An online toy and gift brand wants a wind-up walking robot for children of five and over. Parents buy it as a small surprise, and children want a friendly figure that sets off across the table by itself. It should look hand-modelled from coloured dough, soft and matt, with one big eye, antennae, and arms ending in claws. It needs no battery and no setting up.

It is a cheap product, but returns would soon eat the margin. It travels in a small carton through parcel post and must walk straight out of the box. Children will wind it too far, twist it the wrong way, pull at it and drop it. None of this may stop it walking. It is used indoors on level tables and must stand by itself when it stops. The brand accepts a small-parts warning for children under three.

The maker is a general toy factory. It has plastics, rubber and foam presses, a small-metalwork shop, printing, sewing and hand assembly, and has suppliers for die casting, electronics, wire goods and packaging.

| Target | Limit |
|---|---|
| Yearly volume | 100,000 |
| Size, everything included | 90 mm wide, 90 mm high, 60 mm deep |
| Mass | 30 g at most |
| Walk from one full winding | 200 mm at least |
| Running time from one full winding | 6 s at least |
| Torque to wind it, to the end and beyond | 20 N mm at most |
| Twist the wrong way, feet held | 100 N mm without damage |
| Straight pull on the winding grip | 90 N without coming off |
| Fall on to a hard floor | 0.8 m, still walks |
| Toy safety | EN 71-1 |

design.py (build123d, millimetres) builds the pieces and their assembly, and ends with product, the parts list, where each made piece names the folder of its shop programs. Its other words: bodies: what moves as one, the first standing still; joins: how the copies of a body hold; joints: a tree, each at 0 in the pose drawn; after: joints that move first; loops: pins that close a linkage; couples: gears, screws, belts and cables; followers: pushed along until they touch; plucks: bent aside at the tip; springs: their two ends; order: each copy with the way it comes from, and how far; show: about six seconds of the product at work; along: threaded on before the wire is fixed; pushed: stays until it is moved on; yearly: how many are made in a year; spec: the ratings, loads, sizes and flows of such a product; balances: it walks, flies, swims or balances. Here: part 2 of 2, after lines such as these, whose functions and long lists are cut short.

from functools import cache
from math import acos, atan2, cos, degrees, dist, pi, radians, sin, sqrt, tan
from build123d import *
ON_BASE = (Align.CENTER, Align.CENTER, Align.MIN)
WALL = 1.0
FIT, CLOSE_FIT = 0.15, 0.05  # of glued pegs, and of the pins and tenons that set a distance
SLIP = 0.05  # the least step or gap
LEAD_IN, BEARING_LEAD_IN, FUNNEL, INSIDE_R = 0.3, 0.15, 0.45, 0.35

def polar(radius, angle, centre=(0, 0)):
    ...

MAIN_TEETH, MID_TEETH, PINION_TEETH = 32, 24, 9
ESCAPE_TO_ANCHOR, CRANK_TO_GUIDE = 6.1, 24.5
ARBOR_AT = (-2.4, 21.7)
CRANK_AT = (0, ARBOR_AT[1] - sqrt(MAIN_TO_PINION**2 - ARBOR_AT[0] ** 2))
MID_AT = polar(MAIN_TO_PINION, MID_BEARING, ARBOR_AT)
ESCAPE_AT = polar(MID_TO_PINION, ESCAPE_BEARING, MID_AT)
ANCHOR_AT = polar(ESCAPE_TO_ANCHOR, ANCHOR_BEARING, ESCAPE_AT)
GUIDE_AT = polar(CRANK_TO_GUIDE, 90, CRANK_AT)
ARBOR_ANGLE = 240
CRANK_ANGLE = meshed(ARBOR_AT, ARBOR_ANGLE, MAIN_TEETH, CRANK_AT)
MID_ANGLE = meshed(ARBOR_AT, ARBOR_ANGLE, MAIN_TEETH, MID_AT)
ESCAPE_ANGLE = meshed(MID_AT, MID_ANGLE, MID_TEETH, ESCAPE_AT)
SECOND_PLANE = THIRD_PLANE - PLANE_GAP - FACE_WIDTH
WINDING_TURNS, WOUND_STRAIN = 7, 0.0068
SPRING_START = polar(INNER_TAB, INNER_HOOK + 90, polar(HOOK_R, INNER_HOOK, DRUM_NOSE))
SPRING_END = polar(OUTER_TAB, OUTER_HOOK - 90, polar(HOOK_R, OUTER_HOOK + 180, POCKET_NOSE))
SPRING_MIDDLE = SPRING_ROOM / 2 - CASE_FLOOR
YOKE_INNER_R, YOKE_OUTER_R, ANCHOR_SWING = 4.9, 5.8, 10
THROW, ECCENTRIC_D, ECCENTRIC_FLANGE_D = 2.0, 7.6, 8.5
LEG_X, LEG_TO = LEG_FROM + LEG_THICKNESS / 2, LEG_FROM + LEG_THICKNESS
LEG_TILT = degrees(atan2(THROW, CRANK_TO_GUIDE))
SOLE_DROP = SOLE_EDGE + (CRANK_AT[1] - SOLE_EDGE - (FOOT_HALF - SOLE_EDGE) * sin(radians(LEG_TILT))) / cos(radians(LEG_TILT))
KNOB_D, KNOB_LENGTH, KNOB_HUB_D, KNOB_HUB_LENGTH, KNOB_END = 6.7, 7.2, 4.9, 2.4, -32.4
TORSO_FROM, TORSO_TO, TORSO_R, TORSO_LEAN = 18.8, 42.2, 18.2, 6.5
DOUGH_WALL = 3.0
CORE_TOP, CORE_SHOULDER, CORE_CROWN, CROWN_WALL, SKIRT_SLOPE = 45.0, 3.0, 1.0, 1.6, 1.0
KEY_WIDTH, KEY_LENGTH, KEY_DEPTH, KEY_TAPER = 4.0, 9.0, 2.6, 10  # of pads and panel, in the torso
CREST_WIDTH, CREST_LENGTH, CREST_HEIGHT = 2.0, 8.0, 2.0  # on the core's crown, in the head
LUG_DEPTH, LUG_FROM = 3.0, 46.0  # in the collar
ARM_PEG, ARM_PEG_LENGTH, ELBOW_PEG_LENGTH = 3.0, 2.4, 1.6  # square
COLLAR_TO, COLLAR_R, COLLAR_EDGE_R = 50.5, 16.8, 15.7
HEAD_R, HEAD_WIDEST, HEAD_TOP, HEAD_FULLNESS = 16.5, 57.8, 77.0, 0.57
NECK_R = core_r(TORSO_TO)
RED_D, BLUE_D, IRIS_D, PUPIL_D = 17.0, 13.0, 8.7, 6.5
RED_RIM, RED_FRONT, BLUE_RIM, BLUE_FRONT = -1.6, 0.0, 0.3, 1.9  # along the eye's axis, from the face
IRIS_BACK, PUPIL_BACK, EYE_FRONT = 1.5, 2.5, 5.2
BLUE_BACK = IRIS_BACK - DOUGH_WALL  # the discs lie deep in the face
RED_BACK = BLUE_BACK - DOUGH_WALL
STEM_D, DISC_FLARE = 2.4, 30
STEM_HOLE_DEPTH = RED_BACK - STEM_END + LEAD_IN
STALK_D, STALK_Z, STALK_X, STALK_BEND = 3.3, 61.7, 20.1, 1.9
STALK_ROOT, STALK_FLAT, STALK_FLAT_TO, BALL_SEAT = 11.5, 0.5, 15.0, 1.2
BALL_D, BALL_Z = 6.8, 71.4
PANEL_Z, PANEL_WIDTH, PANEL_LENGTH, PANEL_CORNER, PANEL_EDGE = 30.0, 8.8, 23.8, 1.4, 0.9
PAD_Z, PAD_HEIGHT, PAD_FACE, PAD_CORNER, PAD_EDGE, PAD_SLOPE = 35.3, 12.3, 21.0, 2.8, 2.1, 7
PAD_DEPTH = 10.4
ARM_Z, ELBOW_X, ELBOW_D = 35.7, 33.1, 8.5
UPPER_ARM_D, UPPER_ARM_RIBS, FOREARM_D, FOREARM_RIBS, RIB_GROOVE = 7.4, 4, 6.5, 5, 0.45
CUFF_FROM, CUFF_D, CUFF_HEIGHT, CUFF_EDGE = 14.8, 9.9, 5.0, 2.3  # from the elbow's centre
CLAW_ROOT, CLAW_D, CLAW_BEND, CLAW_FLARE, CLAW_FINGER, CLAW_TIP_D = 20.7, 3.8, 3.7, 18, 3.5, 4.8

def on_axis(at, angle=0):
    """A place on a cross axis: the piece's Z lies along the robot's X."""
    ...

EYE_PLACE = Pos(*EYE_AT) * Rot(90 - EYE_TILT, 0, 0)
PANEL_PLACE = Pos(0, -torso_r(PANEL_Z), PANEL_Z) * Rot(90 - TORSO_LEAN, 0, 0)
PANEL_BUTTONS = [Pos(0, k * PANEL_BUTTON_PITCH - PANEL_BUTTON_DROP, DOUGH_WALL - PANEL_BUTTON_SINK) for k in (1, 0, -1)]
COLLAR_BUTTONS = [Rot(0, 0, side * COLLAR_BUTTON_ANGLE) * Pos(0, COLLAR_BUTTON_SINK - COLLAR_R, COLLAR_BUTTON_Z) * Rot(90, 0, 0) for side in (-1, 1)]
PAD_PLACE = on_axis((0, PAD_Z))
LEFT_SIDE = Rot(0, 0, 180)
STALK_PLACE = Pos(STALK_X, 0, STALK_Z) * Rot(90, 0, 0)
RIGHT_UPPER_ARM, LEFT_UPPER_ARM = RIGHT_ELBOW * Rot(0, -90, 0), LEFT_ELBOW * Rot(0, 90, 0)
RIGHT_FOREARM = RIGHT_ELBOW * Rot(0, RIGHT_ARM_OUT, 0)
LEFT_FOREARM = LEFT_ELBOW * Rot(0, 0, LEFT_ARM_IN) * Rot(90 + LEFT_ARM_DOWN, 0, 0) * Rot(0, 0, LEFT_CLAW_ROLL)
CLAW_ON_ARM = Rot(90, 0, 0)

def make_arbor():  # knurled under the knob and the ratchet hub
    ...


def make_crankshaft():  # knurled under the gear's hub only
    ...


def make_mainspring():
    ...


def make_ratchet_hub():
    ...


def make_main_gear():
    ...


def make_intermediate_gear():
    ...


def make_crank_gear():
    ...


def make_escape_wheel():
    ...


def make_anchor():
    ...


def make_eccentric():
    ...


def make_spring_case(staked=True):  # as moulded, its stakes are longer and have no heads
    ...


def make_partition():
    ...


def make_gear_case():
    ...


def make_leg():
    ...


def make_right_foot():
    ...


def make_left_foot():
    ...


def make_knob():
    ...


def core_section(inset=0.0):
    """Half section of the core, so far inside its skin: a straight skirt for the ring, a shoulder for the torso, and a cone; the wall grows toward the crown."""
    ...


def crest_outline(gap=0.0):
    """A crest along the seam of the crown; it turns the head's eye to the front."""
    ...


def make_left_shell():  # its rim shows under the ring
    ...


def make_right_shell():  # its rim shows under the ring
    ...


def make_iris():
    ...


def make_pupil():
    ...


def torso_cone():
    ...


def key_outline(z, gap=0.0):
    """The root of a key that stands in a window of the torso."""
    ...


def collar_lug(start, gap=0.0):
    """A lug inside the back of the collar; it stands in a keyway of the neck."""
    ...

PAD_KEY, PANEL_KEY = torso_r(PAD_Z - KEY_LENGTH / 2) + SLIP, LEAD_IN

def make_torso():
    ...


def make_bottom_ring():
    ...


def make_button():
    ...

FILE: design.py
def make_collar():
    with BuildPart() as collar:
        with BuildSketch(Plane.XZ):
            with BuildLine():
                Polyline((COLLAR_EDGE_R, TORSO_TO), (NECK_R, TORSO_TO), (NECK_R, COLLAR_TO), (COLLAR_EDGE_R, COLLAR_TO))
                ThreePointArc((COLLAR_EDGE_R, COLLAR_TO), (COLLAR_R, (TORSO_TO + COLLAR_TO) / 2), (COLLAR_EDGE_R, TORSO_TO))
            make_face()
        revolve(axis=Axis.Z)
        with Locations(*COLLAR_BUTTONS):
            add(make_button(), mode=Mode.SUBTRACT)
        add(collar_lug(LUG_FROM))
    return collar.part


def flared_r(d, rim, z):
    """The radius of an eye disc's side, which narrows from its rim toward its back."""
    return d / 2 - (rim - z) * tan(radians(DISC_FLARE))


def make_head(drilled=True):  # the hole for the pupil's stem is drilled after moulding
    with BuildPart() as head:
        with BuildSketch(Plane.XZ):
            with BuildLine():
                TangentArc((HEAD_R, HEAD_WIDEST), (COLLAR_EDGE_R, COLLAR_TO), tangent=(0, -1))
                Bezier((HEAD_R, HEAD_WIDEST), (HEAD_R, HEAD_WIDEST + HEAD_FULLNESS * (HEAD_TOP - HEAD_WIDEST)), (HEAD_FULLNESS * HEAD_R, HEAD_TOP), (0, HEAD_TOP))
                # The neck sits on the core's crown
                neck = CORE_TOP - CORE_CROWN
                Polyline((0, HEAD_TOP), (0, neck), (NECK_R - WALL, neck), (NECK_R, neck + WALL), (NECK_R, COLLAR_TO), (COLLAR_EDGE_R, COLLAR_TO))
            make_face()
        revolve(axis=Axis.Z)
        revolve(core_section(), Axis.Z, mode=Mode.SUBTRACT)
        # The keyway for the collar's lug, and the slot for the core's crest
        add(collar_lug(TORSO_TO, FIT), mode=Mode.SUBTRACT)
        extrude(crest_outline(FIT), CREST_WIDTH / 2 + SLIP, both=True, mode=Mode.SUBTRACT)
        # Seats of the eye and of the antennae
        with Locations(EYE_PLACE * Pos(0, 0, RED_BACK)):
            Cone(flared_r(RED_D, RED_RIM, RED_BACK), flared_r(RED_D, RED_RIM, EYE_FRONT), EYE_FRONT - RED_BACK, align=ON_BASE, mode=Mode.SUBTRACT)
        if drilled:
            with Locations(EYE_PLACE * Pos(0, 0, RED_BACK)):
                Hole(STEM_D / 2, STEM_HOLE_DEPTH)
        with Locations(STALK_PLACE, LEFT_SIDE * STALK_PLACE):
            add(make_stalk(), mode=Mode.SUBTRACT)
    return head.part


def disc_section(d, back, rim, front, seat, seat_r, lip_r):
    """Half section of an eye disc: a rounded rim, and a seat for what lies on it."""
    with BuildSketch(Plane.XZ) as section:
        with BuildLine():
            Polyline((lip_r, front), (seat_r, seat), (STEM_D / 2, seat), (STEM_D / 2, back), (flared_r(d, rim, back), back), (d / 2, rim))
            Bezier((d / 2, rim), (d / 2, (rim + 3 * front) / 4), (lip_r, front))
        make_face()
    return section.sketch


def make_red_disc():
    with BuildPart() as disc:
        revolve(disc_section(RED_D, RED_BACK, RED_RIM, RED_FRONT, BLUE_BACK, flared_r(BLUE_D, BLUE_RIM, BLUE_BACK), flared_r(BLUE_D, BLUE_RIM, RED_FRONT)), Axis.Z)
    return disc.part


def make_blue_disc():
    with BuildPart() as disc:
        revolve(disc_section(BLUE_D, BLUE_BACK, BLUE_RIM, BLUE_FRONT, IRIS_BACK, IRIS_D / 2, IRIS_D / 2), Axis.Z)
    return disc.part


@cache
def make_stalk():
    with BuildPart() as stalk:
        with BuildLine() as path:
            FilletPolyline((STALK_ROOT - STALK_X, 0), (0, 0), (0, BALL_Z - BALL_SEAT - STALK_Z), radius=STALK_BEND)
        with BuildSketch(Plane.YZ.offset(STALK_ROOT - STALK_X)):
            Circle(STALK_D / 2)
        sweep(path=path.wire())
        # Lead-in, and the flat that keeps it upright in the head
        chamfer(stalk.faces().sort_by(Axis.X)[0].edges(), LEAD_IN)
        with Locations((STALK_FLAT_TO - STALK_X, STALK_FLAT - STALK_D / 2, 0)):
            Box(STALK_X, STALK_D, STALK_D, align=(Align.MAX, Align.MAX, Align.CENTER), mode=Mode.SUBTRACT)
    return stalk.part


def make_antenna_ball():
    with BuildPart() as ball:
        Sphere(BALL_D / 2)
        with BuildSketch(Plane.XY.offset(-BALL_SEAT)):
            Circle(STALK_D / 2)
        extrude(amount=-BALL_D, mode=Mode.SUBTRACT)
    return ball.part


def make_panel():
    with BuildPart() as panel:
        with BuildSketch(Plane.XY.offset(DOUGH_WALL)):
            RectangleRounded(PANEL_WIDTH, PANEL_LENGTH, PANEL_CORNER)
        extrude(amount=-DOUGH_WALL - WALL)
        fillet(panel.edges().group_by(Axis.Z)[-1], PANEL_EDGE)
        add(PANEL_PLACE.inverse() * torso_cone(), mode=Mode.SUBTRACT)
        add(PANEL_PLACE.inverse() * make_bottom_ring(), mode=Mode.SUBTRACT)
        with Locations(*PANEL_BUTTONS):
            add(make_button(), mode=Mode.SUBTRACT)
        extrude(key_outline(PANEL_KEY), -KEY_DEPTH, taper=KEY_TAPER)
    return panel.part


def arm_peg(start, end):
    """A square peg along Z, with a lead-in at its end."""
    with BuildPart() as peg:
        with BuildSketch(Plane.XY.offset(start)):
            Rectangle(ARM_PEG, ARM_PEG)
        extrude(amount=end - start)
        chamfer(peg.faces().sort_by_distance((0, 0, end))[0].edges(), LEAD_IN)
    return peg.part


def arm_socket(start, end):
    """The room for such a peg, and for its glue."""
    with BuildPart() as socket:
        with BuildSketch(Plane.XY.offset(start)):
            Rectangle(ARM_PEG + CLOSE_FIT, ARM_PEG + CLOSE_FIT)
        extrude(amount=end - start)
    return socket.part


def elbow_peg_outline(gap=0.0):
    """The root of the tapered peg in an arm's cup."""
    with BuildSketch(Plane.XY.offset(ELBOW_D / 2)) as outline:
        Rectangle(ARM_PEG + FUNNEL + gap, ARM_PEG + FUNNEL + gap)
    return outline.sketch


def ribbed_arm(d, ribs, end):
    """An arm that cups the elbow at the origin, and has a peg at each end."""
    groove_r, ball_r = d / 2 - RIB_GROOVE, ELBOW_D / 2
    start = sqrt(ball_r**2 - groove_r**2)
    pitch = (end - start) / ribs
    with BuildPart() as arm:
        with BuildSketch(Plane.XZ):
            with BuildLine():
                RadiusArc((0, ball_r), (groove_r, start), ball_r)
                for k in range(ribs):
                    ThreePointArc((groove_r, start + k * pitch), (d / 2, start + (k + 0.5) * pitch), (groove_r, start + (k + 1) * pitch))
                Polyline((groove_r, end), (0, end), (0, ball_r))
            make_face()
        revolve(axis=Axis.Z)
        add(arm_peg(end, end + ARM_PEG_LENGTH))
        extrude(elbow_peg_outline(), -ELBOW_PEG_LENGTH, taper=KEY_TAPER)
    return arm.part


def make_upper_arm():
    return ribbed_arm(UPPER_ARM_D, UPPER_ARM_RIBS, ELBOW_X - PAD_FACE)


def make_forearm():
    return ribbed_arm(FOREARM_D, FOREARM_RIBS, CUFF_FROM)


def make_shoulder_pad():
    with BuildPart() as pad:
        with BuildSketch(Plane.XY.offset(PAD_FACE)):
            RectangleRounded(PAD_DEPTH, PAD_HEIGHT, PAD_CORNER)
        extrude(amount=NECK_R - PAD_FACE, taper=-PAD_SLOPE)
        fillet(pad.edges().group_by(Axis.Z)[-1], PAD_EDGE)
        add(PAD_PLACE.inverse() * torso_cone(), mode=Mode.SUBTRACT)
        # Key in the torso, and the arm's socket
        extrude(key_outline(PAD_KEY), -KEY_DEPTH, taper=KEY_TAPER)
        with Locations((0, ARM_Z - PAD_Z)):
            add(arm_socket(PAD_FACE - ARM_PEG_LENGTH - FIT, PAD_FACE), mode=Mode.SUBTRACT)
    return pad.part


def elbow_place(upper_arm, forearm):
    """An elbow's X points to the shoulder, and the forearm lies in its XY plane."""
    along = Plane(upper_arm).z_dir
    return Plane(origin=upper_arm.position, x_dir=along, z_dir=along.cross(Plane(forearm).z_dir)).location


def socketed_ball(upper_arm, forearm):
    """An elbow; its two sockets set the pose of the arm."""
    with BuildPart() as elbow:
        Sphere(ELBOW_D / 2, rotation=(0, 0, 225))
        for arm in (upper_arm, forearm):
            extrude(elbow_place(upper_arm, forearm).inverse() * arm * elbow_peg_outline(CLOSE_FIT), -ELBOW_PEG_LENGTH - SLIP, taper=KEY_TAPER, mode=Mode.SUBTRACT)
    return elbow.part


def make_elbow():
    return socketed_ball(RIGHT_UPPER_ARM, RIGHT_FOREARM)


def make_left_elbow():
    return socketed_ball(LEFT_UPPER_ARM, LEFT_FOREARM)


@cache
def make_claw():
    with BuildPart() as claw:
        with BuildLine() as path:
            bow = CenterArc((0, CLAW_ROOT + CLAW_BEND), CLAW_BEND, 180 + CLAW_FLARE, 180 - 2 * CLAW_FLARE)
            left = PolarLine(bow @ 0, CLAW_FINGER, 90 + CLAW_FLARE)
            right = PolarLine(bow @ 1, CLAW_FINGER, 90 - CLAW_FLARE)
        with BuildSketch(Plane(origin=left @ 1, x_dir=(0, 0, 1), z_dir=left % 1)):
            Circle(CLAW_D / 2)
        sweep(path=path.wire())
        for finger in (left, right):
            with Locations(Plane(origin=finger @ 1, x_dir=(0, 0, 1), z_dir=finger % 1)):
                Sphere(CLAW_TIP_D / 2)
        necks = claw.edges().filter_by(GeomType.CIRCLE).filter_by(lambda e: abs(e.radius - CLAW_D / 2) < 0.01).group_by(Axis.Y)[-1]
        fillet(necks, CLAW_TIP_D / 2)
        add(CLAW_ON_ARM.inverse() * arm_peg(CLAW_ROOT, CUFF_FROM + ARM_PEG_LENGTH + FIT))
    return claw.part


def make_cuff():
    with BuildPart() as cuff:
        with Locations((0, 0, CUFF_FROM)):
            Cylinder(CUFF_D / 2, CUFF_HEIGHT, align=ON_BASE)
        fillet(cuff.edges().filter_by(GeomType.CIRCLE), CUFF_EDGE)
        # Seat of the claw, and one square hole for its peg and the forearm's
        add(CLAW_ON_ARM * make_claw(), mode=Mode.SUBTRACT)
        add(arm_socket(CUFF_FROM, CLAW_ROOT), mode=Mode.SUBTRACT)
    return cuff.part


# ======== Places ========
CROSS = on_axis((0, 0))
LEFT_EYE_AT, RIGHT_EYE_AT = polar(THROW, 180, CRANK_AT), polar(THROW, 0, CRANK_AT)
LEFT_LEG = Pos(0, *LEFT_EYE_AT) * Rot(-LEG_TILT, 0, 0)
RIGHT_LEG = Pos(0, *RIGHT_EYE_AT) * Rot(LEG_TILT, 0, 0)
SPRING_PLACE = on_axis(ARBOR_AT, ARBOR_ANGLE) * Pos(0, 0, SPRING_MIDDLE)

if __name__ == "__main__":
    eccentric, leg, button, ball, stalk = make_eccentric(), make_leg(), make_button(), make_antenna_ball(), make_stalk()
    pad, upper_arm, forearm, cuff, claw = make_shoulder_pad(), make_upper_arm(), make_forearm(), make_cuff(), make_claw()
    assembly = Compound(children=[
        CROSS * make_spring_case(),  # Spring case-1
        CROSS * make_partition(),  # Partition-1
        CROSS * make_gear_case(),  # Gear case-1
        SPRING_PLACE * make_mainspring(),  # Mainspring-1
        on_axis(ARBOR_AT) * make_arbor(),  # Arbor-1
        on_axis(ARBOR_AT, ARBOR_ANGLE) * make_ratchet_hub(),  # Ratchet hub-1
        on_axis(ARBOR_AT) * Pos(0, 0, KNOB_END) * make_knob(),  # Knob-1
        on_axis(ARBOR_AT, ARBOR_ANGLE) * make_main_gear(),  # Main gear-1
        on_axis(MID_AT, MID_ANGLE) * make_intermediate_gear(),  # Intermediate gear-1
        on_axis(CRANK_AT) * make_crankshaft(),  # Crankshaft-1
        on_axis(CRANK_AT, CRANK_ANGLE) * make_crank_gear(),  # Crank gear-1
        on_axis(ESCAPE_AT, ESCAPE_ANGLE) * make_escape_wheel(),  # Escape wheel-1
        on_axis(ANCHOR_AT) * make_anchor(),  # Anchor-1
        LEFT_SIDE * on_axis(RIGHT_EYE_AT) * eccentric,  # Eccentric-1
        on_axis(RIGHT_EYE_AT) * eccentric,  # Eccentric-2
        LEFT_LEG * Pos(-LEG_X, 0, 0) * CROSS * leg,  # Leg-1
        RIGHT_LEG * Pos(LEG_X, 0, 0) * CROSS * leg,  # Leg-2
        LEFT_LEG * Pos(0, 0, -SOLE_DROP) * make_left_foot(),  # Left foot-1
        RIGHT_LEG * Pos(0, 0, -SOLE_DROP) * make_right_foot(),  # Right foot-1
        Location() * make_left_shell(),  # Left shell-1
        Location() * make_right_shell(),  # Right shell-1
        Location() * make_bottom_ring(),  # Bottom ring-1
        Location() * make_torso(),  # Torso-1
        Location() * make_collar(),  # Collar-1
        Location() * make_head(),  # Head-1
        EYE_PLACE * make_red_disc(),  # Red disc-1
        EYE_PLACE * make_blue_disc(),  # Blue disc-1
        EYE_PLACE * make_iris(),  # Iris-1
        EYE_PLACE * make_pupil(),  # Pupil-1
        *[side * STALK_PLACE * stalk for side in (LEFT_SIDE, Location())],  # Stalk
        Pos(-STALK_X, 0, BALL_Z) * ball,  # Blue ball-1
        Pos(STALK_X, 0, BALL_Z) * ball,  # Red ball-1
        PANEL_PLACE * make_panel(),  # Panel-1
        PANEL_PLACE * PANEL_BUTTONS[0] * button,  # Green button-1
        *[place * button for place in (COLLAR_BUTTONS[0], PANEL_PLACE * PANEL_BUTTONS[1])],  # Red button
        *[place * button for place in (COLLAR_BUTTONS[1], PANEL_PLACE * PANEL_BUTTONS[2])],  # Blue button
        *[side * PAD_PLACE * pad for side in (LEFT_SIDE, Location())],  # Shoulder pad
        *[place * upper_arm for place in (LEFT_UPPER_ARM, RIGHT_UPPER_ARM)],  # Upper arm
        elbow_place(LEFT_UPPER_ARM, LEFT_FOREARM) * make_left_elbow(),  # Left elbow-1
        elbow_place(RIGHT_UPPER_ARM, RIGHT_FOREARM) * make_elbow(),  # Elbow-1
        *[place * forearm for place in (LEFT_FOREARM, RIGHT_FOREARM)],  # Forearm
        *[place * cuff for place in (LEFT_FOREARM, RIGHT_FOREARM)],  # Cuff
        *[place * CLAW_ON_ARM * claw for place in (LEFT_FOREARM, RIGHT_FOREARM)],  # Claw
    ])

WHITE, BLACK = "#dcdcee plastic", "#26262a plastic"
YELLOW, GREEN, ORANGE, RED, BLUE = "#f8f0b0 foam", "#4ca33e foam", "#e6953f foam", "#c8163e foam", "#2a5cae foam"


def made(folder, material, finish, **more):
    return {"folder": folder, "material": material, "finish": finish, **more}


def along_x(at, x=0):
    return {"at": [x, *at], "axis": [1, 0, 0]}


def put(copies, way, travel):
    return {"put": copies, "from": list(way), "travel": travel}


def outward(place):
    return tuple(Plane(place).z_dir)


LEFT, RIGHT, UP, DOWN = (-1, 0, 0), (1, 0, 0), (0, 0, 1), (0, 0, -1)
ACETAL = "acetal (POM)"
WINDING = 360 * WINDING_TURNS
ARMS = [(1, LEFT, "Blue ball-1", "Left elbow-1", LEFT_FOREARM), (2, RIGHT, "Red ball-1", "Elbow-1", RIGHT_FOREARM)]

# The toy has no controller, cables or electric supply. The hand turns the knob clockwise, against the ratchet ("wind");
# the mainspring then drives arbor and main gear back together ("run"), 9 : 32 to the crank and 1 : 9.5 to the escape wheel.
product = {
    "name": "Wind-up walking robot in foam dough",
    "yearly": 100000,
    "pieces": {
        "Spring case": made("spring_case", "PA6", BLACK, set=True),
        "Partition": made("partition", "PA6", BLACK),
        "Gear case": made("gear_case", "PA6", BLACK),
        "Mainspring": made("mainspring", "stainless spring steel 301", "stainless steel", flexible=True),
        "Arbor": made("arbor", "cold-heading steel C10C", "nickel"),
        "Ratchet hub": made("ratchet_hub", ACETAL, "white plastic"),
        "Knob": made("knob", ACETAL, "#d4d4d6 plastic"),
        "Main gear": made("main_gear", ACETAL, "white plastic"),
        "Intermediate gear": made("intermediate_gear", ACETAL, "white plastic"),
        "Crankshaft": made("crankshaft", "cold-heading steel C10C", "nickel"),
        "Crank gear": made("crank_gear", ACETAL, "white plastic"),
        "Escape wheel": made("escape_wheel", ACETAL, "white plastic"),
        "Anchor": made("anchor", ACETAL, "white plastic"),
        "Eccentric": made("eccentric", ACETAL, "white plastic"),
        "Leg": made("leg", "ABS", WHITE),
        "Left foot": made("left_foot", "ABS", WHITE),
        "Right foot": made("right_foot", "ABS", WHITE),
        "Left shell": made("left_shell", "ABS", WHITE),
        "Right shell": made("right_shell", "ABS", WHITE),
        "Iris": made("iris", "PS", "#c08f35 plastic"),
        "Pupil": made("pupil", "PS", BLACK),
        "Bottom ring": made("bottom_ring", "foam", GREEN),
        "Torso": made("torso", "foam", ORANGE),
        "Collar": made("collar", "foam", GREEN),
        "Head": made("head", "foam", YELLOW),
        "Red disc": made("red_disc", "foam", RED),
        "Blue disc": made("blue_disc", "foam", BLUE),
        "Stalk": made("stalk", "foam", GREEN),
        "Blue ball": made("antenna_ball", "foam", BLUE),
        "Red ball": made("antenna_ball", "foam", RED),
        "Panel": made("panel", "foam", YELLOW),
        "Green button": made("button", "foam", GREEN),
        "Red button": made("button", "foam", RED),
        "Blue button": made("button", "foam", BLUE),
        "Shoulder pad": made("shoulder_pad", "foam", GREEN),
        "Upper arm": made("upper_arm", "foam", YELLOW),
        "Elbow": made("elbow", "foam", BLUE),
        "Left elbow": made("left_elbow", "foam", BLUE),
        "Forearm": made("forearm", "foam", YELLOW),
        "Cuff": made("cuff", "foam", GREEN),
        "Claw": made("claw", "foam", RED),
    },
    "bodies": {
        "frame": ["Spring case-1", "Partition-1", "Gear case-1", "Mainspring-1"],
        "main gear": ["Main gear-1"],
        "arbor": ["Arbor-1", "Ratchet hub-1", "Knob-1"],
        "intermediate gear": ["Intermediate gear-1"],
        "crank": ["Crankshaft-1", "Crank gear-1", "Eccentric-1", "Eccentric-2"],
        "escape wheel": ["Escape wheel-1"],
        "anchor": ["Anchor-1"],
        "left leg": ["Leg-1", "Left foot-1"],
        "right leg": ["Leg-2", "Right foot-1"],
    },
    "joins": [
        # Knob and hubs sit on knurls, the eccentrics on squares; each is pressed up to a stop
        *[[a, b, "press"] for a, b in [
            ("Ratchet hub-1", "Arbor-1"), ("Knob-1", "Arbor-1"), ("Crank gear-1", "Crankshaft-1"), ("Eccentric-1", "Crankshaft-1"), ("Eccentric-2", "Crankshaft-1")]],
        # Three pins are heat-staked over the gear case
        ["Spring case-1", "Gear case-1", "stake"],
        # Solvent cement; the shell shuts the motor in between its floor, ribs and ledges
        *[[a, b, "glue"] for a, b in [("Right shell-1", "Left shell-1"), ("Leg-1", "Left foot-1"), ("Leg-2", "Right foot-1"), ("Pupil-1", "Iris-1")]],
        *[[a, b, "glue"] for a, b in [
            *[(dough, shell) for dough in ("Bottom ring-1", "Torso-1", "Head-1") for shell in ("Left shell-1", "Right shell-1")],
            ("Torso-1", "Bottom ring-1"), ("Collar-1", "Torso-1"), ("Head-1", "Collar-1"), ("Red disc-1", "Head-1"), ("Blue disc-1", "Red disc-1"),
            ("Iris-1", "Blue disc-1"), ("Pupil-1", "Head-1"), ("Panel-1", "Torso-1"),
            ("Red button-1", "Collar-1"), ("Blue button-1", "Collar-1"), ("Green button-1", "Panel-1"), ("Red button-2", "Panel-1"), ("Blue button-2", "Panel-1"),
            *[pair for n, _, ball, elbow, _ in ARMS for pair in [
                (f"Stalk-{n}", "Head-1"), (ball, f"Stalk-{n}"), (f"Shoulder pad-{n}", "Torso-1"), (f"Upper arm-{n}", f"Shoulder pad-{n}"), (elbow, f"Upper arm-{n}"),
                (f"Forearm-{n}", elbow), (f"Cuff-{n}", f"Forearm-{n}"), (f"Claw-{n}", f"Cuff-{n}")]]]],
    ],
    "joints": [
        {"name": "run", "type": "hinge", "on": "frame", "moves": "main gear", **along_x(ARBOR_AT, SECOND_PLANE)},
        {"name": "wind", "type": "hinge", "on": "main gear", "moves": "arbor", **along_x(ARBOR_AT, SECOND_PLANE), "range": [0, WINDING]},
        {"name": "intermediate", "type": "hinge", "on": "frame", "moves": "intermediate gear", **along_x(MID_AT, SECOND_PLANE)},
        {"name": "crank", "type": "hinge", "on": "frame", "moves": "crank", **along_x(CRANK_AT), "after": {"wind": WINDING}},
        {"name": "escape", "type": "hinge", "on": "frame", "moves": "escape wheel", **along_x(ESCAPE_AT, SECOND_PLANE)},
        {"name": "anchor", "type": "hinge", "on": "frame", "moves": "anchor", **along_x(ANCHOR_AT, SECOND_PLANE), "range": [-ANCHOR_SWING, ANCHOR_SWING]},  # until a pallet bottoms; the teeth drive it 4 degrees each way
        {"name": "left leg", "type": "hinge", "on": "crank", "moves": "left leg", **along_x(LEFT_EYE_AT, -LEG_X)},
        {"name": "right leg", "type": "hinge", "on": "crank", "moves": "right leg", **along_x(RIGHT_EYE_AT, LEG_X)},
    ],
    "loops": [
        {"between": ["left leg", "frame"], "type": "slot", **along_x(GUIDE_AT, -LEG_X), "along": [0, THROW, CRANK_TO_GUIDE]},
        {"between": ["right leg", "frame"], "type": "slot", **along_x(GUIDE_AT, LEG_X), "along": [0, -THROW, CRANK_TO_GUIDE]},
    ],
    "couples": [
        {"follows": "run", "drive": "crank", "ratio": -PINION_TEETH / MAIN_TEETH, "between": ["Main gear-1", "Crank gear-1"]},
        {"follows": "intermediate", "drive": "run", "ratio": -MAIN_TEETH / PINION_TEETH, "between": ["Intermediate gear-1", "Main gear-1"]},
        {"follows": "escape", "drive": "intermediate", "ratio": -MID_TEETH / PINION_TEETH, "between": ["Escape wheel-1", "Intermediate gear-1"]},
    ],
    "followers": [{"joint": "anchor", "between": ["Anchor-1", "Escape wheel-1"], "pushed": True}],
    # The pawls click over the notches in winding, and lock on their steep faces to drive the main gear
    "plucks": [["Ratchet hub-1", "Main gear-1"]],
    "springs": [{"copy": "Mainspring-1", "from": ["frame", list((SPRING_PLACE * Pos(*SPRING_END)).position)], "to": ["arbor", list((SPRING_PLACE * Pos(*SPRING_START)).position)]}],
    "balances": True,  # it walks; stopped, it stands by itself
    "order": [
        {"put": ["Spring case-1"]},
        put(["Mainspring-1"], RIGHT, 12),  # pushed out of the keeper ring that it was coiled in; its outer hook finds a notch at the first winding
        put(["Partition-1"], RIGHT, 12),
        {"group": "arbor", "steps": [{"put": ["Arbor-1"]}, put(["Ratchet hub-1"], RIGHT, 16)]},
        put(["@arbor"], RIGHT, 40),  # the drum's cone enters the spring's eye; one turn drops the inner hook into its notch
        put(["Main gear-1"], RIGHT, 12),
        {"group": "crankshaft", "steps": [{"put": ["Crankshaft-1"]}, put(["Crank gear-1"], RIGHT, 12)]},
        put(["@crankshaft"], RIGHT, 22),
        put(["Intermediate gear-1"], RIGHT, 12),
        put(["Escape wheel-1"], RIGHT, 12),
        put(["Anchor-1"], RIGHT, 12),
        put(["Gear case-1"], RIGHT, 14),  # over greased teeth and pins; then the three long pins are staked
        put(["Eccentric-1"], LEFT, 28),  # on their squares, one pointing forward and one back
        put(["Eccentric-2"], RIGHT, 10),
        put(["Leg-1"], LEFT, 28),
        put(["Leg-2"], RIGHT, 10),
        put(["Left shell-1"], LEFT, 34),
        put(["Knob-1"], LEFT, 12),  # the arbor's other end is still bare, and stands on the press's anvil
        put(["Right shell-1"], RIGHT, 20),
        put(["Torso-1"], UP, 32),
        put(["Bottom ring-1"], DOWN, 18),
        put(["Left foot-1"], [-v for v in outward(LEFT_LEG)], 10),
        put(["Right foot-1"], [-v for v in outward(RIGHT_LEG)], 10),
        put(["Collar-1"], UP, 10),
        put(["Head-1"], UP, 10),
        put(["Red disc-1"], outward(EYE_PLACE), 10),
        put(["Blue disc-1"], outward(EYE_PLACE), 10),
        {"group": "eye", "steps": [{"put": ["Iris-1"]}, put(["Pupil-1"], outward(EYE_PLACE), 18)]},
        put(["@eye"], outward(EYE_PLACE), 18),
        put(["Panel-1"], outward(PANEL_PLACE), 10),
        put(["Green button-1", "Red button-2", "Blue button-2"], outward(PANEL_PLACE), 6),
        put(["Red button-1"], outward(COLLAR_BUTTONS[0]), 8),
        put(["Blue button-1"], outward(COLLAR_BUTTONS[1]), 8),
        *[step for n, side, ball, elbow, arm in ARMS for step in [
            put([f"Stalk-{n}"], side, 8),
            put([ball], UP, 8),
            *[put([copy], side, 10) for copy in (f"Shoulder pad-{n}", f"Upper arm-{n}", elbow)],
            *[put([f"{piece}-{n}"], outward(arm), 10) for piece in ("Forearm", "Cuff", "Claw")]]],
    ],
    "show": [
        {"move": {"wind": WINDING / 2}, "seconds": 1.5},
        {"move": {"crank": 3690}, "seconds": 4.5, "steady": True},
    ],
    "spec": {
        "grams": 21,
        "work": [{"drive": "run", "by": "spring", "out": "crank", "travel": 360, "newtons": 0.6, "rated": 8.7}],
        "loads": [{"on": "Knob-1", "newtons": 90, "way": [-1, 0, 0]}, {"joint": "run", "newton_metres": 0.009}],
    },
}
